We hire out and sell standby power to small builders and householders.
We need a portable petrol generator that one person can wheel into place and run for most of a working day.

1. Output is 10 kW continuous and 11 kW for short peaks, at 50 Hz. The user chooses 220 V single-phase or 380 V three-phase, and gets the full power either way.
2. Customers' plugs are IEC 60309: 63 A three-pin for 220 V and 32 A five-pin for 380 V.
3. It carries at least 30 L of petrol. The fuel shuts off by hand in a quarter turn.
4. It rolls through a clear doorway of 850 mm with its wheels in any position. In the direction of travel it is no longer than 700 mm, to suit our van bays. Socket covers may be taken as shut.
5. Dry mass is no more than 110 kg.
6. It steers, its wheels can be locked, and it stands on a 15 degree slope with a full tank without tipping.
7. It is bumped over door sills and carried in vans. Allow three times the weight of everything it carries.
8. It works outdoors in rain, to IP23, in air up to 40 °C.
9. It starts by key, and by hand when the battery is flat.
10. Exhaust leaves away from the person at the controls. The side it leaves from is guarded against touch.
11. We will take 3,000 a year. The works cost should be no more than 1,100 euros, with tooling spread over three years.

---

**What 10 kW asks of the engine**

The frequency must be 50 Hz and the full power must be there at both voltages. A two-pole alternator wired straight to the sockets would tie the engine to 3,000 rpm. An inverter frees the speed, and its three legs can be joined for 220 V or led apart for 380 V. Each leg then carries the same current: 10,000 / 220 / 3 = 15 A, and 10,000 / (1.73 × 380) = 15 A.

At 94% inverter efficiency the alternator must give 10.6 kW. With about 0.7 kW of its own losses, the shaft needs 11.3 kW. A 94 × 76 mm single gives 13 kW at 3,600 rpm. At 3,000 rpm and the same torque it would give 10.8 kW, which is too little. So I take the inverter and 3,600 rpm. The shaft torque is 13,000 / 377 = 34.5 N·m, and I design for 35.

**Finding room for the petrol**

The crankshaft lies along the direction of travel, with the alternator at one end and the rope starter at the other. The frame is 611 mm along travel and 703 mm across.

A tank standing at one end of the frame, 550 × 450 mm, would be 121 mm thick for 30 L. That makes 732 mm, over the 700 mm limit. At the front or rear it would stand before the muffler or the controls. So the tank lies flat above the engine, 488 × 550 mm and about 150 mm deep, and holds about 37 L. Its tap is some 200 mm above the carburettor inlet, so petrol falls without a pump.

The muffler blows out at the front and the controls face the rear.

**An open frame, not a canopy**

A canopy of 1.2 mm steel would have about 2 m² of sheet and weigh 19 kg. My sum of the pieces is already 95 kg, so the set would pass 110 kg. The frame stays open: two equal hoops of 25 × 1.5 mm tube butt welded together, folded side rails at tank height, and two hat-section cross members of 2.5 mm sheet.

Four 80 mm casters rated at 70 kg sit under the cross members. If one lifts on a rough floor, two diagonal ones carry nearly all of the 124 kg with fuel, about 62 kg each. Two are fixed and two swivel; all four brake.

**A cradle that floats**

The engine shakes at 60 Hz, so engine, alternator and muffler ride together on four rubber mounts. The cradle has two folded bearers of 4 mm S235 under a 3 mm bed. The most heavily loaded mount sees about 200 N at rest, so 600 N when bumped. The bearer is weakest where its channel narrows to a 27 mm tongue over the mount: 600 × 23 mm / 72 mm³ = 192 MPa, against a yield of 235.

**An alternator with its magnets outside**

Each 46 g magnet is thrown outward with 0.046 × 0.093 × 377² = 610 N. Inside the stator, only glue or a band would hold it. I put the twelve magnets inside a steel cup, which backs them, and run the cup round an 18-tooth stator with a 1.2 mm gap.

Six coils of 41 turns are in series in each phase. I estimate 576 V unloaded, which means 333 / (4.44 × 360 × 246) = 0.85 mWb in each tooth. The cup's 7.5 mm wall returns the magnets' flux at an estimated 1.45 T, below saturation; that is still to be tested. The core is 80 sheets of 0.5 mm electrical steel, because the flux alternates at 360 Hz.

The rotor hub sits on the engine's 1:5 taper. A nut at 120 N·m pulls with about 37 kN, and at a friction of 0.15 the taper then carries about 280 N·m. The key only places the hub.

A nylon fan on the cup draws air through the housing and over the coils. Its rim runs 2 mm from the cover, so little warm air returns.

**Electrics that stand in the rain**

Inverter, breaker and sockets share one steel box at the rear. Two 92 mm fans behind louvred covers blow on the inverter's fins, and the air leaves through 6 mm slots below the terminals. The inverter loses about 640 W; at an expected 0.04 m³/s that warms the air by about 14 K.

The breaker backs up the inverter's own cut-out. Neutral floats, and there is no residual-current device. Engine, inverter and panel are bonded to the frame, with a free lead for an earth rod. In the rain, faults in two tools could then give a fatal shock. So the inverter must be one whose neutral may be tied to the frame, with a 30 mA residual-current device of a type that suits it between that tie and both sockets. The box must widen to hold the device, as its panel is full. The model that follows lacks this, the changes in verdicts 7 and 10 and a stiffer muffler stay; all of them hold up its release.

**Where the money goes**

The cost aim rules out an engine of our own. I buy the engine, carburettor, starters, inverter, casters, switchgear, battery and fuel tap. The pieces we make are sorted by what 3,000 a year can repay:

- Hoops and exhaust pipe are bent on a CNC bender at one radius each.
- Boxes, rails and brackets are laser cut and folded, so they need no press tools. Holes stay clear of bends.
- Tank halves, muffler shells, heat shield and rotor cup are deep drawn, with sloped or rounded walls, and pierced afterwards.
- Cowls, alternator cover, fan and air cleaner are moulded with even walls and draft. If a tool costs 30,000 euros, that is 3.30 euros a set over 9,000 sets.
- The alternator housing and rocker cover are die cast in A380; the housing's engine face, pilot and stator seat are then machined.
- Laminations are stamped. The rotor hub and the tank's necks and outlet are turned.

**From bare tube to load test**

Frame, cradle, muffler and tank are welded and then coated. Casters and mounts go on, then the inverter, while its bolts can still be reached. On the bench, the engine gets its alternator, air guide and cowls on the cradle. The power unit then slides in from the side. Muffler, shield, carburettor and air cleaner follow, then battery, panel and controller. The tank then comes down between the top tubes; its tap, strainer, cap and gauge follow, and the set is load tested.

**Verdicts, and what worries me**

1. Output: to be tested. I estimate at most about 12 kW from the alternator, against 11.7 needed for the peak, so the margin is thin. The engine must then give about 12.4 of its 13 kW, and hot air takes some of that. Before release I need its maker's continuous rating at 40 °C; if that is below 11.3 kW, or the engine can't hold the peak, the set needs a larger engine; if the alternator can't, it needs a larger alternator.
2. Sockets: met, one of each.
3. Fuel: met, about 37 L to the brim; the tap shuts in 90 degrees. At a typical 0.35 kg/kWh, 11.3 kW burns about 5.3 L an hour, so the set should run about 7 hours at full load, still to be measured.
4. Passage: met as modelled, but to be checked again with the stronger casters and the exhaust cage. It is 703 mm across, or 756 mm with the pedals of both swivel casters turned outward, and 611 mm along travel, so these may add at most 94 mm across and 89 mm along.
5. Mass: met as modelled. My sum of pieces is 95 kg, which leaves 15 kg for the changes still to be made; weigh the first set with them.
6. Steering: met, with two swivel casters; one person's push over a sill is still to be worked out. Locking: met, as all four brake. If only the swivel casters did, then uphill on 15 degrees they would carry about a quarter of the weight and slide; with all four locked, a grip of tan 15° = 0.27 is enough, if the brakes together hold 139 × 9.81 × sin 15° = 353 N at the wheel rims, for the full 139 kg allowed in verdict 7; their maker must confirm that. Tipping: to be tested. With the centre of mass about 0.41 m up and near the middle, and the nearest wheel line 183 mm from the middle, it should tip at over 20 degrees.
7. Bumps: missed at the casters. Three times 124 kg puts 93 kg on each, or 186 kg on each of two diagonal ones, against a rating of 70. At the allowed 110 kg dry, with 29 kg of petrol and oil, the latter grows to 3 × 139 / 2 = 209 kg, so casters rated for at least 210 kg, again all with brakes, are needed; taller ones or a longer trail would cost tipping angle. The bearer's 192 MPa also leaves little spare and omits the notch at the tongue's root, so the tongue must be thicker unless a fatigue sum clears it. Frame, tank bearers and rubber mounts aren't worked out for bumps yet.
8. Rain and 40 °C: to be tested.
9. Starting: met by key. By rope with a flat battery: to be tested, because the carburettor's fuel solenoid needs 12 V, which then comes only from the engine's charge coil. If that can't open it, the carburettor needs a solenoid that opens by hand.
10. Exhaust direction: met. Guard: missed in part. It covers the muffler's front, but the tail pipe's mouth ends level with it and can be touched, and the exhaust pipe and the muffler's sides further back stay bare inside the open frame. The guard must grow into a cage round all of these, at a distance from the mouth still to be worked out; that may add width. The guard's own temperature must be measured.
11. Cost: not costed. Quotes, labour and tooling must be summed against the 1,100 euros before release. Bought units, repeated frame pieces and folded boxes serve it.

Four places run close to their heat or vibration limits and need measuring under load: the stator's end insulators and the cylinder cowl's corner by the exhaust, both near 130 °C; the front left rubber mount; and the muffler on its stay, whose first resonance I estimate only a little above the engine's 120 Hz second order. That stay must be stiffened to move the resonance well clear, and any plastic or rubber found too hot needs a heat screen or a better grade. The stator teeth are saturated without load, which I accept because it holds the voltage down. The rotor needs balancing to G6.3, for which the shop has no machine, so that work must go out.

design.py (build123d, millimetres) builds the pieces and their assembly, and ends with product, the parts list, where each made piece names the folder of its shop programs. Its other words: bodies: what moves as one, the first standing still; joins: how the copies of a body hold; joints: a tree, each at 0 in the pose drawn; rolls: how it runs on the floor; cables: drawn only; order: each copy with the way it comes from, and how far; show: about six seconds of the product at work; comes_out: pulls right out; along: threaded on before the wire is fixed; bends: pressed aside as the other moves; in_place: wound, tied or threaded where it sits; yearly: how many are made in a year; spec: the ratings, loads, sizes and flows of such a product. Part 1 of 3:

FILE: design.py
"""Open-frame 10 kW petrol inverter generator on casters."""

from functools import cache
from math import cos, radians, sin, tan

from build123d import *


# Frame
WIDTH, DEPTH = 611, 703
TUBE, TOP_TUBE, TUBE_WALL, BEND_R = 25, 22, 1.5, 55
POST_X, POST_Y = (WIDTH - TUBE) / 2, (DEPTH - TUBE) / 2
SILL_Z, TOP_Z = 115, 730
TOP_ANGLE, TOP_TUBE_L, COPE_R, COPE_SHIFT = 60, 570, 12.75, 0.3
RAIL_Y, RAIL_Z, RAIL_H, RAIL_LIP, RAIL_T = 343, 552, 70, 30, 1.5
MEMBER_X, MEMBER_W, HAT_W, HAT_H, MEMBER_T = 203, 100, 40, 25, 2.5
SHEET, BRACKET_T = 1.2, 2
CLINCH_HOLE = 8.7

# Casters
CASTER_Y, CASTER_H, CASTER_PLATE, CASTER_HOLES = 291, 100, (90, 70, 3), (66, 50)
WHEEL_D, WHEEL_W, FORK_W, FORK_T, TRAIL = 80, 26, 33, 2.5, 20
FORK_TOP, PEDAL_PIN = 88, (46, 83)

# Rubber mounts and cradle
MOUNT_YS, MOUNT_H, MOUNT_STUD = (-190, 164), 28, 16
HAT_Z = CASTER_H + HAT_H
BEARER_W, BEARER_H, BEARER_T = 44, 22, 4
BEARER_Z = HAT_Z + MOUNT_H + BEARER_T
BED_X, BED_W, BED_H, BED_T = 112, 128, 18, 3
BED_Z = BEARER_Z + BED_H
DRAIN_X, DRAIN_WINDOW = 100, (30, 54)

# Engine: the crank lies along x, the cylinder leans toward the front
PTO_X, CRANK_Y, CRANK_Z, CYLINDER_X, LEAN = 10, 25, 295, 97, 20
FOOT_XS, FOOT_Y, FOOT_T = (76, 156), 105, 17
FLYWHEEL_X, STARTER_AT = 182, (CRANK_Y + 112, CRANK_Z + 62)
HEAD_TOP, HEAD_HALF, PORT_UP, PORT_OUT = 278, 62, -20, 226
EXHAUST_BOLTS, INTAKE_BOLTS, CARB_L, BOWL_X = 52, 44, 63, 42
CHOKE_X, CHOKE_H, CHOKE_ARM = 55, 66, 54
GASKET_T, GASKET_GAP, LIMITER_D = 2, 1.6, 11  # rocker gasket, free and bolted down onto four washers
SEAL_T, SEAL_GAP = 0.8, 0.6  # exhaust gasket, free and bolted down; drawn flat at the height of its bead
SPARK_PLUG_X, BOSS_PITCH = -22, 50
ROCKER_UP, ROCKER_H, ROCKER_WALL, ROCKER_FLANGE = -38, 43, 2.5, 6
ROCKER_PLAN = [(-49, 39), (-49, -19), (-21, -42), (21, -42), (49, -19), (49, 39)]
ROCKER_BOLTS = [(-46, 47), (46, 47), (-39, -42), (39, -42)]
ROCKER_STEP, BREATHER, NIPPLE_D, NIPPLE_X = 20, (8, 29), 10, 39
LEDGE_Z, PLATE_SCREWS, VALVE_AT, VALVE_PORTS = ROCKER_STEP - ROCKER_WALL, [(-24, -4), (24, -4)], (-20, 18), 6  # breather chamber
PLASTIC = 2.5
COWL_OUT, COWL_H, COWL_TOP, TAB_T = 195, 88, 60, 3
DUCT_X = FLYWHEEL_X - 4 - CYLINDER_X  # the inner face of the flywheel's back plate
COWL_REAR = [(-84, COWL_TOP), (-84, -58), (-63, -100), (DUCT_X, -100), (DUCT_X, COWL_TOP)]
COWL_FRONT = [(-68, 32), (-68, -58), (-48, -97), (65, -97), (65, 32)]
COWL_BOLTS = [(0, -104), (22, 68)]
GUIDE_X, GUIDE_REAR, GUIDE_BOLTS, DUCT_FLOOR = -58, 113, [(-40, 152), (40, 152)], -74
SPOUT_L, WINDOW_AT, WINDOW = 150, 121, (46, 108)  # the blower's outlet, measured up the bore
FAN_COWL_R, FAN_COWL_H, FAN_COWL_BOLT_R, RECOIL_BOLT_R = 120, 54, 129, 103
FAN_COWL_ANGLES = (45, 225, 315)

# Alternator, measured from the engine's power take-off face
HOUSING_R, HOUSING_H, HOUSING_WALL, EAR_R, EAR_T, GATE_PAD, HOUSING_VENT_R = 124, 65, 3.5, 131, 8, 56, 98
PTO_PCD, PILOT_D, PILOT_L, FACE_D, CAST_STOCK = 127, 95, 4, 153, 0.5  # four M8 on the engine's 5 inch bolt circle, round its H7/h7 pilot
SEAT_Z, SPIGOT_D, SPIGOT_H, STATOR_PCD, LEAD_Z, LEAD_HOLE = 50, 60, 5, 86, 42, 22
STATOR_D, YOKE_D, TEETH, TOOTH_W, SHOE_T, SLOT_MOUTH = 180, 104, 18, 11, 4, 4
LAMINATION_T, LAMINATIONS = 0.5, 80
STACK = LAMINATION_T * LAMINATIONS
RIVET_D, RIVET_R, LINER_T, INSULATOR_T = 5, 38, 0.3, 2.5
POLES, AIR_GAP, MAGNET_T, MAGNET_ARC, CAGE_T = 12, 1.2, 4, 24, 3
CUP_ID, CUP_T, CUP_Z, CUP_H, CUP_NOSE = STATOR_D + 2 * (AIR_GAP + MAGNET_T), 8, 46, 70, 18
CUP_TOP, CUP_STOCK, CUP_BORE_L = CUP_Z + CUP_H, 0.5, SEAT_Z + STACK + CAGE_T + 0.2 - CUP_Z
SHAFT_D, TAPER, TAPER_L = 30, 1 / 5, 50  # the engine's generator shaft: a 1:5 taper and M16 x 1.5
KEY_W, KEY_H, KEY_L, KEY_TOP, KEY_ALONG = 6, 6, 20, 16, 16  # DIN 6885 key, JS9 keyway
HUB_Z, HUB_D, HUB_PLAY, HUB_FLANGE_D, HUB_FLANGE_T, HUB_PCD, HUB_BOLTS = 70, 46, 0.04, 78, 10, 64, 8
HUB_L = CUP_TOP + HUB_FLANGE_T - HUB_Z
SHAFT_END = HUB_Z + HUB_L + 26
CUP_VENTS, CUP_VENT_D, CUP_VENT_R, FAN_D, BLADE_H, FAN_SCREW_R, FAN_SCREWS = 10, 22, 56, 208, 34, 76, 6
COVER_R, COVER_H, COVER_COLLAR_D = 110, 95, 7.5

# Muffler and heat shield, about the middle of the shield's four screws
SHIELD_X, SHIELD_Y, SHIELD_Z, SHIELD_H, SHIELD_T, GROOVE = -123, -334, 253, 30, 0.8, 1.6
SHIELD_PLAN = [(-82, 133), (-82, -84), (120, -84), (120, 2), (87, 42), (87, 133)]
SHIELD_SCREWS, SHIELD_WAIST = (94, 118), 23
OUTLET_V, TAIL_D, TAIL_L, VENT_RING_R = 72, 40, 70, 25
CHEVRONS = [(-54, 101, 12.5, 7, 10.5), (54, 101, 12.5, 7, 10.5), (0, 29, 15, 8, 12), (-57, 37, 9.5, -5.5, 12),
            (57, 37, 9.5, -5.5, 12), (-57, -16, 9.5, 5.5, 12), (0, -33, 15, -8, 12)]  # top tip, half width, rise, pitch
MUFFLER_H, SPACER_D, SPACER_H = 80, 12, 10
SEAM_Y = SHIELD_Y + GROOVE + SHIELD_T + SPACER_H + MUFFLER_H
MUFFLER_BACK = SEAM_Y + SHEET + MUFFLER_H
PIPE_D, PIPE_RUN, PIPE_R, PIPE_ANGLE, PIPE_END, PIPE_FLANGE_T = 28, 42, 56, 18, 60, 5
STAY_T, STAY_FOOT = 3, (-184, -36)  # the foot spans the muffler's back, so that it can't swing

# Air cleaner, about the carburettor's bore
CLEANER_TOP, CLEANER_BOTTOM = 38, -176
CLEANER_PLAN = [(-86, CLEANER_TOP), (-86, -58), (-22, CLEANER_BOTTOM), (44, CLEANER_BOTTOM), (44, CLEANER_TOP)]
CASE_H, LID_H, SUMP_H = 24, 26, 10
CLIPS = [Pos(-25, CLEANER_TOP), Pos(8, CLEANER_BOTTOM) * Rot(0, 0, 180)]
CLIP_W, CLIP_PIN, CLIP_PIN_D, LUG_SPAN, LUG_T, LUG_H = 14, (3.8, 9.5), 3, 20, 2.6, 11
FOAM_RIBS = {18: (-34, 28), -12: (-62, -38), -46: (-32, -8, 18), -80: (-32, -8, 18), -120: (-18, 4), -152: (-2, 22)}
FOAM_T, BEAD_H, CASE_BREATHER, CASE_FOOT, CASE_STAY_L, COLLAR_D, COLLAR_T = 12, 3.5, (-52, 23), (25, -135), 70, 9, 1
CASE_SPIGOT_L = 14

# Tank
TANK_W, TANK_L, TANK_CORNER, TANK_T, TANK_RIM = 488, 550, 50, 1, (548, 584)
TANK_TOP_H, TANK_BOTTOM_H, BAND_W, BAND_DEPTH = 92, 60, 276, 4
TANK_BOLTS, TANK_HOLE, TANK_COLLAR_D, TANK_COLLAR_T = (516, 528), 13, 12, 1.5  # at the corners, where 14 of flat flange for the seam lies inside the holes
PAD_T, PAD_GAP = 5, 4  # rubber pads, free and bolted down
TANK_BEARER_Z = RAIL_Z + RAIL_H - RAIL_T
TANK_Z = TANK_BEARER_Z + PAD_GAP + TANK_T
NECK_D, NECK_FOOT_D, NECK_BORE, NECK_H, NECK_PITCH = 56, 59, 48, 18, 3
NECKS, NECK_HOLE = [(0, 0), (-92, 70)], 44  # for the filler and the gauge; the hole's edge carries the strainer
TAP_AT, OUTLET_D, OUTLET_H = (-208, -40), 20, 10
TAP_Z = TANK_Z - TANK_BOTTOM_H - OUTLET_H

# Controller box under the front rail
BOX_X, BOX_Y, BOX_Z, BOX_W, BOX_L, BOX_H = 147, -310, 457, 282, 90, 76
BOX_SCREWS, BOX_SCREW_DOWN, SKIRT, BOX_HOLE_X = 244, 8, 16, -70
HANGER_W, HANGER_H, HANGER_BOLTS, HANGER_BOLT_Y = 122, 78, 92, -331
BOARD, BOARD_HOLES, BOARD_X, STANDOFF_H = (100, 60, 1.6), (90, 50), 20, 8
BOARD_PLUGS = {"J1": (-32, 23), "J2": (-14, 23), "J3": (7, 23), "J4": (20, 23)}  # supply, stepper, solenoid, load signal

# Switch box and guard at the rear
REAR_Z, REAR_H = SILL_Z + TUBE / 2, RAIL_Z - SILL_Z - TUBE / 2
SWITCH_X, SWITCH_Y, SWITCH_W, SWITCH_L, SWITCH_HOOD, SWITCH_LAP = -140, 205, 270, 110, 137, 14
LOOM_AT, LOOM_HOLE, LOOM_D = (-48, 172), 25, 16  # the bundle fills its grommet, so that no finger reaches the breaker behind it
PANEL_T, PANEL_SCREWS = 2, (250, 172)
SOCKETS = {63: ((-55, 70), 100, 78), 32: ((58, 70), 80, 72)}  # place, flange, barrel
SOCKET_FACES = {63: (71, 60, 67, 36.5, 8), 32: (64.7, 52.9, 45, 30.3, 6)}  # IEC 60309-2: bore, insert, depth, pin circle, pin
SOCKET_OUT, SOCKET_BACK, SOCKET_HINGE = 24, 24, 6
BREAKER_AT, BREAKER_BODY, BREAKER_NOSE, BREAKER_SCREWS = (-60, 165), (57.5, 63.5, 47), (57, 36), (38, 52.4)
EARTH_AT, BOND_AT = (95, 10), (-105, 20)
SELECTOR_AT, KEY_AT, METER_AT = (22, 170), (84, 175), (84, 135)
INVERTER, INVERTER_UP, INVERTER_BOLTS = (224, 190, 80), -105, (200, 110)
AXIAL_FAN, INLET, AXIAL_FAN_HOLES, AXIAL_FANS = (92, 25), (69, 83), 82.5, [(-50, INVERTER_UP), (50, INVERTER_UP)]
GUARD_X, GUARD_Y, GUARD_W = 138, 320, 280
REGULATOR_AT, REGULATOR_BOLTS, REGULATOR_H = (20, -30), 68, 22
SLOT_L, SLOT_W, SLOT_PITCH, SLOT_COUNT, SLOT_AT = 20, 6, (32, 16.5), (7, 6), (18, 121)

TRAY_X, TRAY_Y, TRAY_Z, TRAY_W, TRAY_L, TRAY_H = -216, 34, 163, 118, 155, 17
BATTERY, BATTERY_OFF, STRAP_BOLTS, POLES_AT = (69, 150, 130), 6, 76, [(22, 62), (22, -62)]
SPONGE_T, STRAP_H, STRAP_W = 5, BATTERY[2] + 3.5, 28

# Standard fasteners: across flats, head height, nut height (lock nuts from M8); washers: bore, outside, thickness
HEX = {5: (8, 3.5, 4.7), 6: (10, 4, 5.2), 8: (13, 5.3, 9.2), 10: (16, 6.4, 11.4), 16: (24, 10, 19.6)}
WASHER, LOCK_T = {6: (6.4, 14, 1.5), 8: (8.4, 18, 2), 16: (17, 30, 3)}, 0.7

UP, DOWN, LEFT, RIGHT, FRONT, BACK = (0, 0, 1), (0, 0, -1), (-1, 0, 0), (1, 0, 0), (0, -1, 0), (0, 1, 0)
ON = (Align.CENTER, Align.CENTER, Align.MIN)
UNDER = (Align.CENTER, Align.CENTER, Align.MAX)
CUT = Mode.SUBTRACT

CYLINDER = Plane((CYLINDER_X, CRANK_Y, CRANK_Z), RIGHT, (0, -cos(radians(LEAN)), sin(radians(LEAN))))
ROCKER = Plane(CYLINDER.from_local_coords((0, ROCKER_UP, HEAD_TOP)), RIGHT, CYLINDER.z_dir)
EXHAUST = Plane(CYLINDER.from_local_coords((-HEAD_HALF, PORT_UP, PORT_OUT)), CYLINDER.z_dir, LEFT)
INTAKE = Plane(CYLINDER.from_local_coords((HEAD_HALF, PORT_UP, PORT_OUT)), CYLINDER.z_dir, RIGHT)
CLEANER = Plane(INTAKE.origin + (CARB_L, 0, 0), BACK, RIGHT)
PTO = Plane((PTO_X, CRANK_Y, CRANK_Z), FRONT, LEFT)
FLYWHEEL = Plane((FLYWHEEL_X, CRANK_Y, CRANK_Z), BACK, RIGHT)
BOSSES = Plane((60, CRANK_Y + 116, CRANK_Z), LEFT, BACK)
ROPE_GUIDE = Plane((52, 58, 20), (0, 1, 0), (1, 0, 1))  # on the starter's rim: the rope leaves the reel's top toward the rear, and outward
FILLER = Plane((31, -82, 224), RIGHT, (0, -cos(radians(25)), sin(radians(25))))
MUFFLER = Plane((SHIELD_X, SEAM_Y, SHIELD_Z), RIGHT, FRONT)
SWITCH = Plane((SWITCH_X, SWITCH_Y, REAR_Z + REAR_H / 2), LEFT, BACK)
PANEL = SWITCH.offset(SWITCH_L + PANEL_T)
GUARD = Plane((GUARD_X, GUARD_Y, REAR_Z + REAR_H / 2), LEFT, BACK)
DRAIN = Plane((DRAIN_X, CRANK_Y - FOOT_Y - 12, BED_Z + FOOT_T / 2), RIGHT, FRONT)
GUIDE = Plane((0, COWL_TOP - SHEET, 0), LEFT, BACK)  # on the barrel, under the air guide's top
PIPE_START = EXHAUST.offset(SEAL_GAP).origin
RELAY = Vector(100, STARTER_AT[0], STARTER_AT[1] + 40)


def grid(dx, dy):
    """The four corners of a hole pattern."""
    return [(sx * dx / 2, sy * dy / 2) for sx in (-1, 1) for sy in (-1, 1)]


def ring(r, count, start=0):
    """Points evenly round a circle."""
    return [polar(r, start + k * 360 / count) for k in range(count)]


def polar(r, angle):
    return r * cos(radians(angle)), r * sin(radians(angle))


def pair(pitch):
    return [(-pitch / 2, 0), (pitch / 2, 0)]


def rounded(points, radius, grow=0):
    """A polygon, grown or shrunk, with round corners."""
    with BuildSketch() as s:
        Polygon(*points, align=None)
        if grow:
            offset(amount=grow, kind=Kind.INTERSECTION)
        fillet(s.vertices(), radius)
    return s.sketch


def fold(plane, points, t, length):
    """Sheet bent along a middle line with an inside radius of one thickness."""
    with BuildPart() as p:
        with BuildSketch(plane):
            with BuildLine():
                FilletPolyline(*points, radius=1.5 * t)
            trace(line_width=t)
        extrude(amount=length / 2, both=True)
    return p.part


def channel(plane, width, height, t, length):
    """A U with its outside on the plane's x axis; a negative height hangs down."""
    x, floor = (width - t) / 2, t / 2 if height > 0 else -t / 2
    return fold(plane, [(-x, height), (-x, floor), (x, floor), (x, height)], t, length)


def pan(width, length, height, t):
    """A tray folded from a cross, with open corners."""
    with BuildPart() as p:
        add(channel(Plane.XZ, width, height, t, length - 4 * t - 1))
        add(channel(Plane.YZ, length, height, t, width - 4 * t - 1))
    return p.part


def dome(plan, z0, z1, draft, nose):
    """A drafted block from a plan at z0 to a rounded edge at z1."""
    with BuildPart() as p:
        with BuildSketch(Plane.XY.offset(z0)):
            add(plan)
        extrude(amount=z1 - z0, taper=draft)
        fillet(p.edges().group_by(Axis.Z)[-1], nose)
    return p.part


def roots(builder, z):
    """The edges where walls and ribs rise from a flange at this height."""
    walls = builder.faces().filter_by(lambda f: abs(f.bounding_box().min.Z - z) < 0.01 and f.bounding_box().size.Z > 1)
    return walls.edges().filter_by(lambda e: e.bounding_box().max.Z < z + 0.01)


def drawn(corners, radius, rim, depth, draft, nose, root, t, under):
    """All that lies below a drawn pan's outside (under = 0) or inside (under = t)."""
    shrink, z = under * tan(radians(45 - draft / 2)), t - under
    with BuildPart() as p:
        with BuildSketch() as plan:
            add(rounded(corners[0], radius, corners[1]))
            if under:
                offset(amount=-shrink)
    with BuildPart() as p:
        add(dome(plan.sketch, z, depth - under, draft, nose - under))
        with BuildSketch(Plane.XY.offset(z)):
            add(rim)
        extrude(amount=-10)
        flange = p.faces().filter_by(Plane.XY).sort_by(Axis.Z)[1]
        fillet(flange.inner_wires()[0].edges(), root + under)
    return p.part


# ---------------------------------------------------------------- frame

def make_hoop():
    h = TOP_Z - SILL_Z
    with BuildPart() as p:
        with BuildLine() as path:
            FilletPolyline((-POST_X, POST_Y, h), (-POST_X, 0, h), (-POST_X, 0, 0), (POST_X, 0, 0), (POST_X, 0, h), (POST_X, POST_Y, h), radius=BEND_R)
        with BuildSketch(Plane(path.line @ 0, z_dir=path.line % 0)):
            Circle(TUBE / 2)
            Circle(TUBE / 2 - TUBE_WALL, mode=CUT)
        sweep()
    return p.part


def make_top_tube():
    with BuildPart() as p:
        with BuildSketch(Plane.YZ):
            Circle(TOP_TUBE / 2)
            Circle(TOP_TUBE / 2 - TUBE_WALL, mode=CUT)
        extrude(amount=TOP_TUBE_L / 2, both=True)
        with Locations(*pair(2 * POST_X)):
            Hole(COPE_R)
    return p.part


def make_side_rail():
    with BuildPart() as p:
        add(channel(Plane.YZ, RAIL_H, RAIL_LIP, RAIL_T, 2 * POST_X - TUBE))
        with Locations(Plane.XZ.offset(RAIL_H / 2)), Locations(*[(x - BOX_X, RAIL_Y + HANGER_BOLT_Y) for x, _ in pair(HANGER_BOLTS)]):
            Hole(CLINCH_HOLE / 2, 2 * RAIL_T)
    return p.part


def make_tank_bearer():
    with BuildPart() as p:
        add(fold(Plane.XZ, [(-11, -BRACKET_T / 2), (18, -BRACKET_T / 2), (18, -25)], BRACKET_T, 2 * RAIL_Y - 16))
        with Locations((0, -TANK_BOLTS[1] / 2), (0, TANK_BOLTS[1] / 2)):
            Hole(CLINCH_HOLE / 2)
    return p.part


def make_cross_member():
    t, x = MEMBER_T, (HAT_W - MEMBER_T) / 2
    with BuildPart() as p:
        add(fold(Plane.XZ, [(-MEMBER_W / 2, t / 2), (-x, t / 2), (-x, HAT_H - t / 2), (x, HAT_H - t / 2), (x, t / 2), (MEMBER_W / 2, t / 2)], t, DEPTH))
        with Locations((0, -POST_Y - TUBE / 2), (0, POST_Y + TUBE / 2)):  # only the feet run under the bottom tubes
            Box(HAT_W + 4 * t, 2 * TUBE, HAT_H, align=ON, mode=CUT)
        with Locations((0, -CASTER_Y), (0, CASTER_Y)), Locations(*grid(*CASTER_HOLES)):
            Hole(4.5)
        with Locations(*[(0, y) for y in MOUNT_YS]):
            Hole(4.5)
    return p.part


def make_engine_bearer():
    with BuildPart() as p:
        add(channel(Plane.YZ, BEARER_W, -BEARER_H, BEARER_T, 2 * MEMBER_X - 46))
        with BuildSketch():
            RectangleRounded(2 * MEMBER_X + 36, BEARER_W - 4 * BEARER_T - 1, 5)
        extrude(amount=-BEARER_T)
        with Locations(*pair(2 * MEMBER_X)):
            Hole(4.5)
    return p.part


def make_engine_bed():
    with BuildPart() as p:
        add(pan(BED_W, MOUNT_YS[1] - MOUNT_YS[0] + BEARER_W - 4 * BEARER_T, -BED_H, BED_T))
        with Locations(*[(x - BED_X, CRANK_Y + y - sum(MOUNT_YS) / 2) for x in FOOT_XS for y in (-FOOT_Y, FOOT_Y)]):
            Hole(5.5)
        with BuildSketch():  # the old oil falls through here, and a spanner reaches the plug
            with Locations((DRAIN_X - BED_X, DRAIN.origin.Y - DRAIN_WINDOW[1] / 2 + 1 - sum(MOUNT_YS) / 2)):
                RectangleRounded(*DRAIN_WINDOW, 6)
        extrude(amount=-BED_T, mode=CUT)
    return p.part


def make_cleaner_stay():
    t, h = BED_T, CLEANER.origin.Z + CASE_FOOT[1] - BED_Z
    with BuildPart() as p:
        add(fold(Plane.XZ, [(-CASE_STAY_L / 2, t / 2), ((CASE_STAY_L - t) / 2, t / 2), ((CASE_STAY_L - t) / 2, h + 11)], t, 22))
        with Locations(Plane.YZ), Locations((0, h)):
            Hole(CLINCH_HOLE / 2)
    return p.part


def regulator_bolts():
    return [(REGULATOR_AT[0] + u, REGULATOR_AT[1]) for u, _ in pair(REGULATOR_BOLTS)]

def make_guard():
    with BuildPart() as p:
        add(channel(Plane.YZ, REAR_H, 23, SHEET, GUARD_W))
        with BuildSketch():
            with Locations((-SLOT_AT[0], SLOT_AT[1])), GridLocations(*SLOT_PITCH, *SLOT_COUNT):
                SlotOverall(SLOT_L, SLOT_W)
        extrude(amount=SHEET, mode=CUT)
        with Locations(*regulator_bolts()):
            Hole(CLINCH_HOLE / 2)
        with Locations((-GUARD_W / 2, -REAR_H / 2)):  # clear of the hoop's bend
            Box(2 * (GUARD_X + GUARD_W / 2 - POST_X + BEND_R), 12, 50, mode=CUT)
    return p.part


def panel_screws():
    return [(x, k * PANEL_SCREWS[1]) for x, _ in pair(PANEL_SCREWS[0]) for k in (-1, 0, 1)]

def make_switch_box():
    x, z = (SWITCH_W - SHEET) / 2, SWITCH_L - SHEET / 2
    with BuildPart() as p:
        add(fold(Plane.XZ, [(19 - x, z), (-x, z), (-x, SHEET / 2), (x, SHEET / 2), (x, z), (x - 19, z)], SHEET, REAR_H - 4 * SHEET - 1))
        with Locations(LOOM_AT):
            Hole(LOOM_HOLE / 2)
        with Locations(BOND_AT, *[(u, v + INVERTER_UP) for u, v in grid(*INVERTER_BOLTS)]):
            Hole(3.3)
        with Locations(Plane.XY.offset(SWITCH_L)), Locations(*panel_screws()):
            Hole(1.6, 2 * SHEET)
        with BuildSketch(Plane.YZ):  # warm air leaves beside the potted inverter, 22 and more below the lowest terminal
            with Locations((INVERTER_UP - 7, SWITCH_L / 2)), GridLocations(14, 1, 12, 1):
                SlotOverall(80, SLOT_W, rotation=90)
        extrude(amount=SWITCH_W / 2, both=True, mode=CUT)
    return p.part


def box_end(sides):
    """A plate whose three flanges lap over the switch box's walls; the side ones are so long."""
    t = SHEET
    with BuildPart() as p:
        add(fold(Plane.YZ, [(-t / 2, SWITCH_LAP), (-t / 2, t / 2), (SWITCH_HOOD, t / 2)], t, SWITCH_W - 2 * t - 1))
        add(channel(Plane.XZ.offset(-t - 0.5 - sides / 2), SWITCH_W + 2 * t + 0.2, SWITCH_LAP, t, sides))
    return p.part


def make_box_roof():
    return box_end(SWITCH_HOOD - SHEET - 0.5)


def make_box_floor():
    with BuildPart() as p:
        add(box_end(96))
        with Locations((-SWITCH_W / 2, SWITCH_HOOD)):  # clear of the hoop's bend, and room for a socket on the caster's nuts
            Box(234, 76, 4, mode=CUT)
        with BuildSketch():  # warm air and spray leave here
            with Locations((0, 50)), GridLocations(14, 1, 17, 1):
                SlotOverall(70, SLOT_W, rotation=90)
        extrude(amount=SHEET, mode=CUT)
    return p.part


def socket_screws(amps):
    (u, v), flange, _ = SOCKETS[amps]
    return [(u + x, v + y) for x, y in grid(flange - 20, flange - 20)]


def flange_screws():
    return socket_screws(63) + socket_screws(32)


def breaker_screws():
    return [(BREAKER_AT[0] + x, BREAKER_AT[1] + y) for x, y in grid(*BREAKER_SCREWS)]


def axial_fan_screws():
    return [(u + x, v + y) for u, v in AXIAL_FANS for x, y in grid(AXIAL_FAN_HOLES, AXIAL_FAN_HOLES)]


def make_panel():
    with BuildPart() as p:
        with BuildSketch():
            x, y = SWITCH_W / 2 - 1, REAR_H / 2 - 3
            add(rounded([(-x, -y), (x - 24, -y), (x, 24 - y), (x, y), (-x, y)], 4))  # one corner is cut for the hoop's bend
            for point, _, barrel in SOCKETS.values():
                with Locations(point):
                    Circle(barrel / 2 + 0.5, mode=CUT)
            with Locations(BREAKER_AT):
                RectangleRounded(BREAKER_NOSE[0] + 1.5, BREAKER_NOSE[1] + 1.5, 1, mode=CUT)
            with Locations(*AXIAL_FANS):  # the fans' inlets, behind their rain covers
                RectangleRounded(*INLET, 4, mode=CUT)
        extrude(amount=-PANEL_T)
        for d, places in ((22.4, (SELECTOR_AT, KEY_AT, METER_AT)), (6.6, [EARTH_AT]), (4.8, panel_screws()), (5.3, axial_fan_screws()),
                          (3.2, flange_screws()), (3.5, breaker_screws())):
            with Locations(*places):
                Hole(d / 2)
    return p.part


def make_controller_box():
    with BuildPart() as p:
        add(pan(BOX_W, BOX_L, BOX_H, SHEET))
        with Locations(Plane.XZ), Locations(*[(x, BOX_H - BOX_SCREW_DOWN) for x, _ in pair(BOX_SCREWS)]):
            Hole(1.6)
        with Locations((BOX_HOLE_X, 10)):
            Hole(LEAD_HOLE / 2)
        with Locations((BOARD_X, 0)), Locations(*grid(*BOARD_HOLES)):
            Hole(2.1)
    return p.part


def make_controller_lid():
    with BuildPart() as p:
        add(channel(Plane.YZ, BOX_L + 2 * SHEET + 0.2, -SKIRT - 2 * SHEET, SHEET, BOX_W))
        with Locations(Plane.XZ), Locations(*[(x, -2 * SHEET - BOX_SCREW_DOWN) for x, _ in pair(BOX_SCREWS)]):
            Hole(2.4)
    return p.part


def make_hanger():
    t = BRACKET_T
    y = BOX_Y - HANGER_BOLT_Y - t / 2  # the step stands clear of the lid's skirt
    with BuildPart() as p:
        add(fold(Plane.YZ, [(-10, -t / 2), (y - 6, -t / 2), (y - 6, -40), (y, -52), (y, -HANGER_H)], t, HANGER_W))
        with Locations(*pair(HANGER_BOLTS)):
            Hole(3.3, 2 * t)
    return p.part


def strap_bolts():
    return [(BATTERY_OFF + x, 0) for x, _ in pair(STRAP_BOLTS)]


def make_battery_tray():
    with BuildPart() as p:
        add(pan(TRAY_W, TRAY_L, TRAY_H, BRACKET_T))
        with Locations(*strap_bolts()):
            Hole(CLINCH_HOLE / 2)
    return p.part


def make_tray_stand():
    with BuildPart() as p:
        add(channel(Plane.YZ, 120, HAT_Z - TRAY_Z, BRACKET_T, HAT_W - 4 * MEMBER_T))
    return p.part


def make_battery_strap():  # it crosses the battery's middle, 42 from the posts
    with BuildPart() as p:
        add(channel(Plane.YZ, STRAP_W, 12, RAIL_T, STRAP_BOLTS + 18))
        with Locations(*pair(STRAP_BOLTS)):
            Hole(3.3)
    return p.part


# ---------------------------------------------------------------- tank

def tank_form(depth, draft, nose, under, inset=0):
    corners = [grid(TANK_W, TANK_L - 2 * inset)[k] for k in (0, 2, 3, 1)]
    with BuildSketch() as rim:
        RectangleRounded(*TANK_RIM, 16)
    return drawn((corners, 0), TANK_CORNER, rim.sketch, depth - inset, draft, nose - inset, 4, TANK_T, under)


@cache
def tank_top_form(under):
    """Two raised ends, and a sunk band between them."""
    full, sunk = (tank_form(TANK_TOP_H, 8, 30, under, inset) for inset in (0, BAND_DEPTH))
    x = BAND_W / 2 + under / 4
    with BuildPart() as p:
        end = split(full, Plane.YZ.offset(x + 2 * BAND_DEPTH), mode=Mode.PRIVATE)
        band = split(sunk, Plane.YZ.offset(x), mode=Mode.PRIVATE).faces().sort_by(Axis.X)[0]
        add(end)
        loft([band, end.faces().sort_by(Axis.X)[0]], ruled=True)
        extrude(band, x, dir=LEFT)
        mirror(about=Plane.YZ)
    return p.part


@cache
def tank_bottom_form(under):
    return tank_form(TANK_BOTTOM_H, 3, 16, under)


def make_tank_top():
    with BuildPart() as p:
        add(tank_top_form(0))
        add(tank_top_form(TANK_T), mode=CUT)
        with Locations(*NECKS):
            Hole(NECK_HOLE / 2, 100)
        with Locations(*grid(*TANK_BOLTS)):
            Hole(TANK_HOLE / 2, 100)
    return p.part


def make_tank_bottom():
    with BuildPart() as p:
        add(tank_bottom_form(0))
        add(tank_bottom_form(TANK_T), mode=CUT)
        with Locations((TAP_AT[0], -TAP_AT[1])):
            Hole(5.5, 100)
        with Locations(*grid(*TANK_BOLTS)):
            Hole(TANK_HOLE / 2, 100)
    return p.part


def sleeve(d, bore, h, edge=0):
    with BuildPart() as p:
        Cylinder(d / 2, h, align=ON)
        if edge:
            chamfer(p.edges().sort_by(Axis.Z)[-1], edge)
        Hole(bore / 2)
    return p.part


def make_filler_neck():  # M56 x 3 for the cap and the gauge
    with BuildPart() as p:
        Cylinder(NECK_FOOT_D / 2, 2, align=ON)
        Cylinder(NECK_D / 2, NECK_H, align=ON)
        chamfer(p.edges().sort_by(Axis.Z)[-1], 1.5)
        Hole(NECK_BORE / 2)
    return p.part


def make_tank_outlet():  # M10 x 1.25 for the fuel tap
    return sleeve(OUTLET_D, 10, OUTLET_H, 0.5)


# ---------------------------------------------------------------- exhaust

@cache
def shield_form(under):
    """The shield's face with its sunk ribs, screw dimples and outlet ring."""
    u, v = (size / 2 for size in SHIELD_SCREWS)
    floor, grow = SHIELD_H - under - GROOVE, 0.4 * under
    ribs = [((-90, v), (95, v)), ((-90, -v), (-u, -v)), ((u, -v), (130, -v))]
    for s in (-1, 1):
        ribs += [((s * u, v), (s * SHIELD_WAIST, 0)), ((s * SHIELD_WAIST, 0), (s * u, -v)), ((s * u, -v), (s * u, -92))]
    with BuildPart() as p:
        add(dome(rounded(SHIELD_PLAN, 22 - under, -under), 0, SHIELD_H - under, 2, 11 - under))
        for a, b in ribs:
            with BuildSketch(Plane((*a, floor), Vector(UP).cross(Vector(b) - a), Vector(b) - a)):
                Polygon((-3.5 - grow, 0), (3.5 + grow, 0), (6.5 + grow, 3), (-6.5 - grow, 3), align=None)
            extrude(amount=(Vector(b) - a).length, mode=CUT)
        for r, places in ((8, grid(*SHIELD_SCREWS)), (3.7, pair(2 * SHIELD_WAIST)), (28.5, [(0, OUTLET_V)])):
            with Locations(*[(*point, floor) for point in places]):
                Cone(r + grow, r + grow + 3, 3, align=ON, mode=CUT)
    return p.part


@cache
def shield_vents():
    """Chevrons, zigzags, and the ring of slots and holes round the outlet."""
    lines = [([(u - half, v + rise), (u, v), (u + half, v + rise)], pitch) for u, v, half, rise, pitch in CHEVRONS]
    lines.append(([(70 + 9.5 * k, -9 - 5 * (k % 2)) for k in range(-2, 3)], 12))
    with BuildSketch() as s:
        for points, pitch in lines:
            with BuildSketch(mode=Mode.PRIVATE) as vent:
                for a, b in zip(points, points[1:]):
                    SlotCenterPoint((Vector(a) + Vector(b)) / 2, b, 3.2)
            with Locations(*[(0, -k * pitch) for k in range(3)]):
                add(vent.sketch)
        with Locations((0, OUTLET_V)):
            with PolarLocations(VENT_RING_R, 6, 30):
                SlotOverall(9, 2, rotation=90)
            with PolarLocations(VENT_RING_R, 6):
                Circle(1.1)
    return s.sketch


def make_heat_shield():
    with BuildPart() as p:
        add(shield_form(0))
        add(shield_form(SHIELD_T), mode=CUT)
        extrude(shield_vents(), SHIELD_H, dir=UP, mode=CUT)
        with Locations((0, OUTLET_V)):
            Hole(TAIL_D / 2 + 1, 40)
        with Locations(*grid(*SHIELD_SCREWS)):
            Hole(3.5, 40)
    return p.part


def muffler_rim():
    return rounded(SHIELD_PLAN, 30, -0.5)


@cache
def muffler_form(under):
    return drawn((SHIELD_PLAN, -10), 25, muffler_rim(), MUFFLER_H, 1, 6, 4, SHEET, under)


def make_muffler_front():
    with BuildPart() as p:
        add(muffler_form(0))
        add(muffler_form(SHEET), mode=CUT)
        with Locations((0, OUTLET_V)):
            Hole(TAIL_D / 2 + 0.1, 90)
    return p.part


def muffler_inlet(wall=75.6):
    """The opening in the rear shell's side wall, where the sloping exhaust pipe crosses it."""
    a = radians(PIPE_ANGLE)
    start = MUFFLER.offset(-SHEET).to_local_coords(PIPE_START + Vector(-PIPE_RUN - PIPE_R * sin(a), 0, -PIPE_R * (1 - cos(a))))
    with BuildSketch() as s:
        with Locations((start.Y - (start.X - wall) * tan(a), start.Z)):
            SlotOverall(PIPE_D / cos(a) + 0.6, PIPE_D + 0.2)
    return s.sketch


def make_muffler_rear():
    inlet = muffler_inlet()
    with BuildPart() as p:
        add(muffler_form(0))
        add(muffler_form(SHEET), mode=CUT)
        mirror(about=Plane.XY, mode=Mode.REPLACE)
        with BuildSketch(Plane.YZ):
            add(inlet)
        extrude(amount=90, mode=CUT)
    return p.part


def make_baffle():
    with BuildPart() as p:
        with BuildSketch():
            add(muffler_rim())
            with Locations((15, -35)), Locations(*pair(90)):
                Circle(13, mode=CUT)
        extrude(amount=-SHEET)
    return p.part


def make_exhaust_pipe():
    with BuildPart() as p:
        with BuildLine(Plane.XZ):
            Line((0, 0), (-PIPE_RUN, 0))
            bend = JernArc((-PIPE_RUN, 0), (-1, 0), PIPE_R, PIPE_ANGLE)
            PolarLine(bend @ 1, PIPE_END, 180 + PIPE_ANGLE)
        with BuildSketch(Plane.YZ):
            Circle(PIPE_D / 2)
            Circle(PIPE_D / 2 - TUBE_WALL, mode=CUT)
        sweep()
    return p.part


def oval(pitch, middle, end):
    """The outline of a two-bolt flange."""
    slope = (middle - end) / (pitch / 2)
    c = (1 - slope**2) ** 0.5
    with BuildSketch() as s:
        Circle(middle)
        with Locations(*pair(pitch)):
            Circle(end)
        Polygon((middle * slope, 0), (pitch / 2 + end * slope, 0), (pitch / 2 + end * slope, end * c), (middle * slope, middle * c), align=None)
        mirror(about=Plane.XZ)
        mirror(about=Plane.YZ)
    return s.sketch


def exhaust_plate(t, bore):
    with BuildPart() as p:
        extrude(oval(EXHAUST_BOLTS, 20, 9.5), t, dir=UP)
        Hole(bore / 2)
        with Locations(*pair(EXHAUST_BOLTS)):
            Hole(4.5)
    return p.part


def make_exhaust_flange():
    return exhaust_plate(PIPE_FLANGE_T, PIPE_D + 0.2)


def make_tail_pipe():
    return sleeve(TAIL_D, TAIL_D - 2 * TUBE_WALL, TAIL_L)


def make_muffler_stay():
    t, back = STAY_T, MUFFLER_BACK - CRANK_Y + FOOT_Y
    a, b = Vector(FOOT_XS[1] + 13, -12), Vector(-22, back + 3 * t)
    way, (left, right) = (a - b).normalized(), STAY_FOOT
    with BuildPart() as p:
        with BuildSketch():
            Polygon(b, a, (a.X, 11), (20, 11), (left, back + 25), (left, b.Y), align=None)
        extrude(amount=t)
        add(fold(Plane.YZ.offset((left + right) / 2), [(back + 20, t / 2), (back + t / 2, t / 2), (back + t / 2, 32)], t, right - left))
        add(fold(Plane(b + way * 62, Vector(UP).cross(way), way), [(5, t / 2), (-2.5 * t, t / 2), (-2.5 * t, -13.5)], t, 100))
        with Locations(*[(x, 0) for x in FOOT_XS]):
            Hole(5.5)
    return p.part


# ---------------------------------------------------------------- engine dress

@cache
def rocker_rim():
    with BuildSketch() as s:
        add(rounded(ROCKER_PLAN, 13, 7))
        with Locations(*ROCKER_BOLTS):
            Circle(8)
    return s.sketch


@cache
def rocker_form(under):
    with BuildPart() as p:
        add(dome(rounded(ROCKER_PLAN, 9 - under, 0.5 - under), 0, ROCKER_STEP - under, 2, 3.2 - under))
        add(dome(rounded(ROCKER_PLAN, 6.5 - under, -3.6 - under), 0, ROCKER_H - under, 2, 4 - under))
    return p.part


def make_rocker_cover(drilled=True):
    with BuildPart() as p:
        extrude(rocker_rim(), ROCKER_FLANGE, dir=UP, taper=2)
        add(rocker_form(0))
        fillet(roots(p, ROCKER_FLANGE), 1)
        add(rocker_form(ROCKER_WALL), mode=CUT)
        with Locations(*ROCKER_BOLTS):
            Cone(3.3, 3.6, ROCKER_FLANGE, align=ON, mode=CUT)
        with BuildSketch(Plane.XY.offset(ROCKER_H - ROCKER_WALL)):  # posts for the breather plate, and a pad for the hose nipple
            with Locations(*PLATE_SCREWS):
                Circle(4)
            with Locations((NIPPLE_X + 2, BREATHER[0])):
                RectangleRounded(5, 17, 1.5)
        extrude(amount=LEDGE_Z + ROCKER_WALL - ROCKER_H, taper=1.2)
        with Locations(*[(*point, LEDGE_Z) for point in PLATE_SCREWS]):
            Cone(1.55, 1.25, 9, align=ON, mode=CUT)
        if drilled:
            with Locations(Plane.YZ.offset(45)), Locations(BREATHER):
                Hole(NIPPLE_D / 2, 10)
    return p.part


def make_breather_plate():
    """It shuts off the cover's top as a chamber: fumes enter through a check valve, and their oil drains back at the bottom."""
    with BuildPart() as p:
        extrude(rounded(ROCKER_PLAN, 6, -3.5), SHEET, dir=DOWN)
        with Locations(VALVE_AT, *PLATE_SCREWS):
            Hole(2)
        with Locations(VALVE_AT), PolarLocations(6, VALVE_PORTS):
            Hole(2)
        with Locations((0, -34)):
            Hole(0.75)
    return p.part


def make_rocker_gasket():
    with BuildPart() as p:
        with BuildSketch():
            add(rocker_rim())
            add(rounded(ROCKER_PLAN, 6.5, -2), mode=CUT)
            with Locations(*ROCKER_BOLTS):
                Circle(LIMITER_D / 2 + 0.1, mode=CUT)
        extrude(amount=GASKET_T)
    return p.part


@cache
def cowl_form(under):
    with BuildPart() as p:
        for plan, z, grow in ((COWL_REAR, 0, 0), (COWL_FRONT, COWL_H - 4 - under / 2, 0), (COWL_FRONT, COWL_H - under, under / 2 - 3)):
            with BuildSketch(Plane.XY.offset(z)):
                add(rounded(plan, 11 - under, grow - under))
        loft(ruled=True)
        with Locations(COWL_BOLTS[0]):  # the lower bolt's pocket
            Cone(8 + under, 9.2 + under, COWL_H, align=ON, mode=CUT)
    return p.part


def cowl_notches():
    """The cooling air's outlet, 16 clear of the exhaust flange and 30 of the pipe; a close one for the carburettor's insulator; room for a plug socket."""
    with BuildPart() as p:
        for way, steps in ((-1, [(46, 0), (44, 68), (30, COWL_H - 5)]), (1, [(22, 0), (21, 36), (9, 63)])):
            with BuildSketch(Plane.YZ):
                Polygon(*[(PORT_UP + y, z) for y, z in steps], *[(PORT_UP - y, z) for y, z in steps[::-1]], align=None)
            extrude(amount=way * 90)
        with BuildSketch(Plane.XZ):
            Polygon((SPARK_PLUG_X - 21, 0), (SPARK_PLUG_X + 21, 0), (SPARK_PLUG_X + 19, 52), (SPARK_PLUG_X - 19, 52), align=None)
        extrude(amount=-70)
    return p.part


def make_cylinder_cowl():
    with BuildPart() as p:
        add(cowl_form(0))
        with BuildSketch():
            with Locations(*COWL_BOLTS):
                RectangleRounded(18, 20, 6)
        extrude(amount=TAB_T)
        add(cowl_form(PLASTIC), mode=CUT)
        add(cowl_notches(), mode=CUT)
        with BuildSketch(Plane.XY.offset(COWL_H - PLASTIC)):
            with Locations((0, ROCKER_UP)):
                add(rounded(ROCKER_PLAN, 13, 8))
                with Locations(*ROCKER_BOLTS):
                    Circle(9)
        extrude(amount=PLASTIC, mode=CUT)
        with Locations(*COWL_BOLTS):
            Hole(COLLAR_D / 2 + 0.3, 4)
    return p.part


def guide_bolts():
    return [(-x, z) for x, z in GUIDE_BOLTS]


def make_air_guide():
    """It roofs the barrel and shuts the side between the blower's outlet and the cylinder cowl, so that the air must cross the fins of barrel and head."""
    x, y, rear = DUCT_X - SHEET / 2, COWL_TOP - SHEET / 2, WINDOW_AT + WINDOW[0] / 2
    with BuildPart() as p:
        add(fold(Plane.XY.offset((rear + COWL_OUT) / 2), [(GUIDE_X, y), (x, y), (x, DUCT_FLOOR)], SHEET, COWL_OUT - rear))
        with Locations((GUIDE_X, COWL_TOP, GUIDE_REAR)):
            Box(DUCT_X - 2 * SHEET - 0.5 - GUIDE_X, SHEET, rear - GUIDE_REAR, align=(Align.MIN, Align.MAX, Align.MIN))
        with Locations((COWL_BOLTS[1][0], y, COWL_OUT)):  # round the cowl's boss
            Box(18, 4, 38, mode=CUT)
        with Locations(GUIDE), Locations(*guide_bolts()):
            Hole(3.3, 4)
    return p.part


def fan_cowl_plan(under=0):
    with BuildSketch() as s:
        Circle(FAN_COWL_R - under)
        Rectangle(SPOUT_L - under, 124 - 2 * under, rotation=180 - LEAN, align=(Align.MIN, Align.CENTER))
        fillet(s.vertices().filter_by(lambda v: v.X < -100 and Vector(v).length > FAN_COWL_R + 1), 16 - under)
        fillet(s.vertices().filter_by(lambda v: v.X < 0 and abs(Vector(v).length - FAN_COWL_R + under) < 0.01), 12 + under)
    return s.sketch

@cache
def fan_cowl_form(under):
    return dome(fan_cowl_plan(under), 0, FAN_COWL_H - under, 2, 9 - under)


def fan_cowl_bolts():
    return [polar(FAN_COWL_BOLT_R, a) for a in FAN_COWL_ANGLES]

def make_fan_cowl():
    with BuildPart() as p:
        add(fan_cowl_form(0))
        with BuildSketch():
            for point, angle in zip(fan_cowl_bolts(), FAN_COWL_ANGLES):
                with Locations(point):
                    RectangleRounded(24, 20, 4, rotation=angle)
        extrude(amount=TAB_T, taper=2)
        add(fan_cowl_form(PLASTIC), mode=CUT)
        with Locations(*[(*point, FAN_COWL_H - PLASTIC) for point in ring(RECOIL_BOLT_R, 3)]):
            Cone(4.8, 5.1, 11, align=UNDER)
        with Locations(*ring(RECOIL_BOLT_R, 3)):
            Hole(1.9, 60)
        with Locations(*fan_cowl_bolts()):
            Hole(COLLAR_D / 2 + 0.3, 60)
        Hole(70, 60)
    return p.part


@cache
def case_form(under):
    """The air cleaner case: it opens at CASE_H, and is deeper below the carburettor."""
    with BuildPart() as p:
        add(dome(rounded(CLEANER_PLAN, 16 - under, -under), -CASE_H, -under, 2, 5 - under))
        sump = [(-40, -104), (-19, -173), (41, -173), (41, -104)]
        add(dome(rounded(sump, 13 - under, -3 - under), -5, SUMP_H - under, 3, 4 - under))
        mirror(about=Plane.XY, mode=Mode.REPLACE)
        waist = [(-110, -98), (-48, -98), (-48, -46), (-110, -46)]
        add(dome(rounded(waist, 8 + under, under), -1, 15 + under, 3, 3 + under), mode=CUT)
    return p.part


def clip_lugs(z):
    return [clip * Pos(x, 3.5, z) for clip in CLIPS for x, _ in pair(LUG_SPAN - LUG_T)]


def intake_bolts():
    return ring(INTAKE_BOLTS / 2, 2, -LEAN)


def make_cleaner_case(drilled=True):
    with BuildPart() as p:
        add(case_form(0))
        with BuildSketch(Plane.XY.offset(CASE_H)):
            add(rounded(CLEANER_PLAN, 21, 5))
        extrude(amount=-PLASTIC)
        add(case_form(PLASTIC), mode=CUT)
        with BuildSketch(Plane.XY.offset(CASE_H)):  # a bead squeezes the foam's edge, so that no air passes it by
            add(rounded(CLEANER_PLAN, 15.8, -0.2))
            add(rounded(CLEANER_PLAN, 16 - PLASTIC, -PLASTIC), mode=CUT)
        extrude(amount=BEAD_H, taper=3)
        for floor, rows in ((PLASTIC, [v for v in FOAM_RIBS if v > -100]), (PLASTIC - SUMP_H, [v for v in FOAM_RIBS if v < -100])):
            with BuildSketch(Plane.XY.offset(floor)):  # ribs bear the foam against the suction, and the air passes between them
                with Locations(*[(u, v) for v in rows for u in FOAM_RIBS[v]]):
                    Rectangle(2, 16)
            extrude(amount=CASE_H - floor, taper=0.6)
        with BuildSketch(Plane.XY.offset(CASE_H - PLASTIC)):
            with Locations(*clip_lugs(0)):
                Rectangle(LUG_T, LUG_H)
        extrude(amount=-17.5, taper=0.7)
        with Locations(CASE_BREATHER):
            Cone(NIPPLE_D / 2, NIPPLE_D / 2 + 0.25, CASE_SPIGOT_L, align=UNDER)
        with Locations((*CASE_BREATHER, PLASTIC)):
            Cone(3.5, 3.3, CASE_SPIGOT_L + PLASTIC, align=UNDER, mode=CUT)
        for d, places in ((26, [(0, 0)]), (COLLAR_D + 0.6, intake_bolts()), (COLLAR_D + 2, [CASE_FOOT])):
            with Locations(*places):
                Hole(d / 2, SUMP_H + 2)
        if drilled:
            with Locations(*CLIPS), Locations(Plane.YZ), Locations(CLIP_PIN):
                Hole(CLIP_PIN_D / 2 + 0.05, LUG_SPAN)
    return p.part


@cache
def lid_form(under):
    return dome(rounded(CLEANER_PLAN, 19 - under, 3 - under), 0, LID_H - under, 3, 6 - under)


def lid_rebate():
    """Room for the case's flange."""
    with BuildPart() as p:
        extrude(rounded(CLEANER_PLAN, 21.3, 5.3), PLASTIC, dir=DOWN)
    return p.part


def make_cleaner_lid():
    edge = rounded(CLEANER_PLAN, 12.5, -3.5).wire()
    with BuildPart() as p:
        add(lid_form(0))
        with BuildSketch(Plane.XY.offset(-PLASTIC)):
            add(rounded(CLEANER_PLAN, 23.5, 7.5))
        extrude(amount=2 * PLASTIC, taper=1)
        fillet(roots(p, PLASTIC), 1)
        add(lid_rebate(), mode=CUT)
        add(lid_form(PLASTIC), mode=CUT)
        with BuildSketch(Plane.XY.offset(LID_H - PLASTIC)):  # ribs press the foam onto the case's bead and ribs
            with Locations((-20, -30), (20, -30)):
                Rectangle(1.8, 100)
            for k in range(28):
                with Locations(edge @ (k / 28)):
                    Rectangle(1.8, 8, rotation=edge.tangent_angle_at(k / 28))
        extrude(amount=FOAM_T + PLASTIC - LID_H, taper=1)
        with BuildSketch(Plane.XY.offset(LID_H - 1)):  # a ridge for each clip to snap over
            with Locations(*CLIPS), Locations((0, -5.7)):
                Rectangle(CLIP_W + 8, 6)
        extrude(amount=2.5, taper=45)
        with BuildSketch(Plane.XY.offset(LID_H)):  # air inlet
            with Locations((7, -130)), GridLocations(1, 11, 1, 6):
                SlotOverall(44, 5)
        extrude(amount=-PLASTIC, mode=CUT)
    return p.part


def make_foam():  # cut oversize, so that it stays in the lid
    with BuildPart() as p:
        extrude(rounded(CLEANER_PLAN, 16.6, 0.6), FOAM_T, dir=UP)
    return p.part


# ---------------------------------------------------------------- alternator

def housing_bolts():
    return ring(PTO_PCD / 2, 4, 45)


def stator_bolts():
    return ring(STATOR_PCD / 2, 3, 30)


def stack_rivets():
    return ring(RIVET_R, 3, 90)


def cover_bolts():
    return ring(EAR_R, 4, 45)


def housing_room():
    """The bowl's inside, round the pedestal that carries the stator."""
    r, w = HOUSING_R - HOUSING_WALL, HOUSING_WALL
    with BuildPart() as p:
        with BuildSketch(Plane.XZ) as s:
            Polygon((0, SEAT_Z), (50, SEAT_Z), (51.5, w + 0.5), (r - 1.7, w + 0.5), (r, HOUSING_H), (0, HOUSING_H), align=None)
            fillet(s.vertices().group_by(Axis.Y)[0], 2)
        revolve()
    return p.part


def housing_pins(stock):
    """The cored holes that are drilled out and tapped."""
    with BuildPart() as p:
        with Locations(*[(*point, SEAT_Z + stock) for point in stator_bolts()]):
            Cone(1.9, 2.35, 10 + HOUSING_WALL + stock, align=UNDER)
        with Locations(*[(*point, HOUSING_H) for point in cover_bolts()]):
            Cone(1.6, 1.95, EAR_T, align=UNDER)
    return p.part


def make_alternator_housing(stock=0):
    """With stock it is the raw casting: metal on the engine face, the pilot bore and the stator's seat, and cored holes to be drilled out."""
    base = -CAST_STOCK
    with BuildPart() as p:
        with Locations((0, 0, base)):
            Cone(HOUSING_R - 1.7, HOUSING_R, HOUSING_H - base, align=ON)
        fillet(p.edges().sort_by(Axis.Z)[0], 4)
        with BuildSketch(Plane.XY.offset(HOUSING_H)):
            with PolarLocations(EAR_R - 4, 4, 45):
                SlotOverall(24, 16)
            with Locations((0, 6 - HOUSING_R)):  # the gate's pad
                RectangleRounded(GATE_PAD, 16, 2)
        extrude(amount=-EAR_T, taper=1)
        add(housing_room(), mode=CUT)
        with Locations((0, 0, SEAT_Z)):
            if stock:
                Cone(SPIGOT_D / 2 + stock + 0.3, SPIGOT_D / 2 + stock, SPIGOT_H, align=ON)
                Cone(50, 49.95, stock, align=ON)
            else:
                Cylinder(SPIGOT_D / 2 - 0.03, SPIGOT_H, align=ON)
        with Locations((0, 0, base)):
            Cone(PILOT_D / 2 - 0.25, PILOT_D / 2 - 1.6, SEAT_Z - HOUSING_WALL - base, align=ON, mode=CUT)
        with Locations(*[(*point, SEAT_Z - HOUSING_WALL) for point in stack_rivets()]):  # room for the rivets' heads
            Cone(5.5, 5.2, HOUSING_WALL + CAST_STOCK, align=ON, mode=CUT)
        with Locations(*[(*point, SEAT_Z - HOUSING_WALL) for point in stator_bolts()]):
            Cone(5.7, 6.1, 10, align=UNDER)
        Cone(27, 25.5, SEAT_Z + SPIGOT_H, align=ON, mode=CUT)
        with BuildSketch(Plane.XY.offset(base)):  # cooling air enters here
            with PolarLocations(HOUSING_VENT_R, 32):
                SlotOverall(28, 6.6)
        extrude(amount=HOUSING_WALL + 0.5 - base, taper=3, mode=CUT)
        with Locations(*[(*point, base) for point in housing_bolts()]):
            Cone(4.7, 4.4, HOUSING_WALL + 0.5 - base, align=ON, mode=CUT)
        if stock:
            add(housing_pins(stock), mode=CUT)
        else:
            Cylinder(FACE_D / 2, CAST_STOCK, align=UNDER, mode=CUT)
            Cylinder(PILOT_D / 2, PILOT_L, align=ON, mode=CUT)
            with Locations(*stator_bolts()):
                Hole(3, 70)
            with Locations(*cover_bolts()):
                Hole(2.5, 70)
            with Locations(Plane.XZ.offset(-HOUSING_R)), Locations((0, LEAD_Z)):
                Hole(LEAD_HOLE / 2, 10)
    return p.part


def make_lamination():
    with BuildPart() as p:
        with BuildSketch() as s:
            Circle(STATOR_D / 2)
            Circle(STATOR_D / 2 - SHOE_T, mode=CUT)
            with PolarLocations(STATOR_D / 2, TEETH, 180 / TEETH):
                Rectangle(4 * SHOE_T, SLOT_MOUTH, mode=CUT)
            Circle(YOKE_D / 2)
            with PolarLocations((YOKE_D + STATOR_D) / 4 - 2, TEETH):
                Rectangle((STATOR_D - YOKE_D) / 2, TOOTH_W)
            Circle(SPIGOT_D / 2 + 0.05, mode=CUT)
            with Locations(*stator_bolts()):
                Circle(3.2, mode=CUT)
            with Locations(*stack_rivets()):
                Circle(RIVET_D / 2 + 0.05, mode=CUT)
        extrude(amount=LAMINATION_T)
    return p.part


def make_end_insulator():  # it covers the teeth's ends and the liners' edges, and the wire bends round it
    with BuildPart() as tooth:
        with Locations((YOKE_D / 2 - 0.5, 0)):
            Box((STATOR_D - YOKE_D) / 2 - SHOE_T, TOOTH_W + 2 * LINER_T, INSULATOR_T, align=(Align.MIN, Align.CENTER, Align.MIN))
        fillet(tooth.edges().group_by(Axis.Z)[-1].filter_by(Axis.X), 2)
    with BuildPart() as p:
        add(sleeve(YOKE_D + 3.6, YOKE_D - 2.6, INSULATOR_T))
        with PolarLocations(0, TEETH):
            add(tooth.part)
    return p.part


@cache
def cup_form(under):
    with BuildPart() as p:
        Cylinder(CUP_ID / 2 - CUP_STOCK + CUP_T - under, CUP_H - under, align=ON)
        fillet(p.edges().sort_by(Axis.Z)[-1], CUP_NOSE - under)
    return p.part


def hub_bolts():
    return ring(HUB_PCD / 2, HUB_BOLTS, 180 / HUB_BOLTS)


def fan_screws():  # one beside each blade, near the bore, which the spinning blades try to lift
    return ring(FAN_SCREW_R, FAN_SCREWS, 30)


def make_rotor_cup():  # its wall returns the magnets' flux
    with BuildPart() as p:
        add(cup_form(0))
        add(cup_form(CUP_T), mode=CUT)
        Cylinder(CUP_ID / 2, CUP_BORE_L, align=ON, mode=CUT)  # the magnets' seat, bored with the hub's
        for d, places in ((HUB_D, [(0, 0)]), (6.6, hub_bolts()), (CUP_VENT_D, ring(CUP_VENT_R, CUP_VENTS)), (4, fan_screws())):
            with Locations(*places):
                Hole(d / 2)
    return p.part
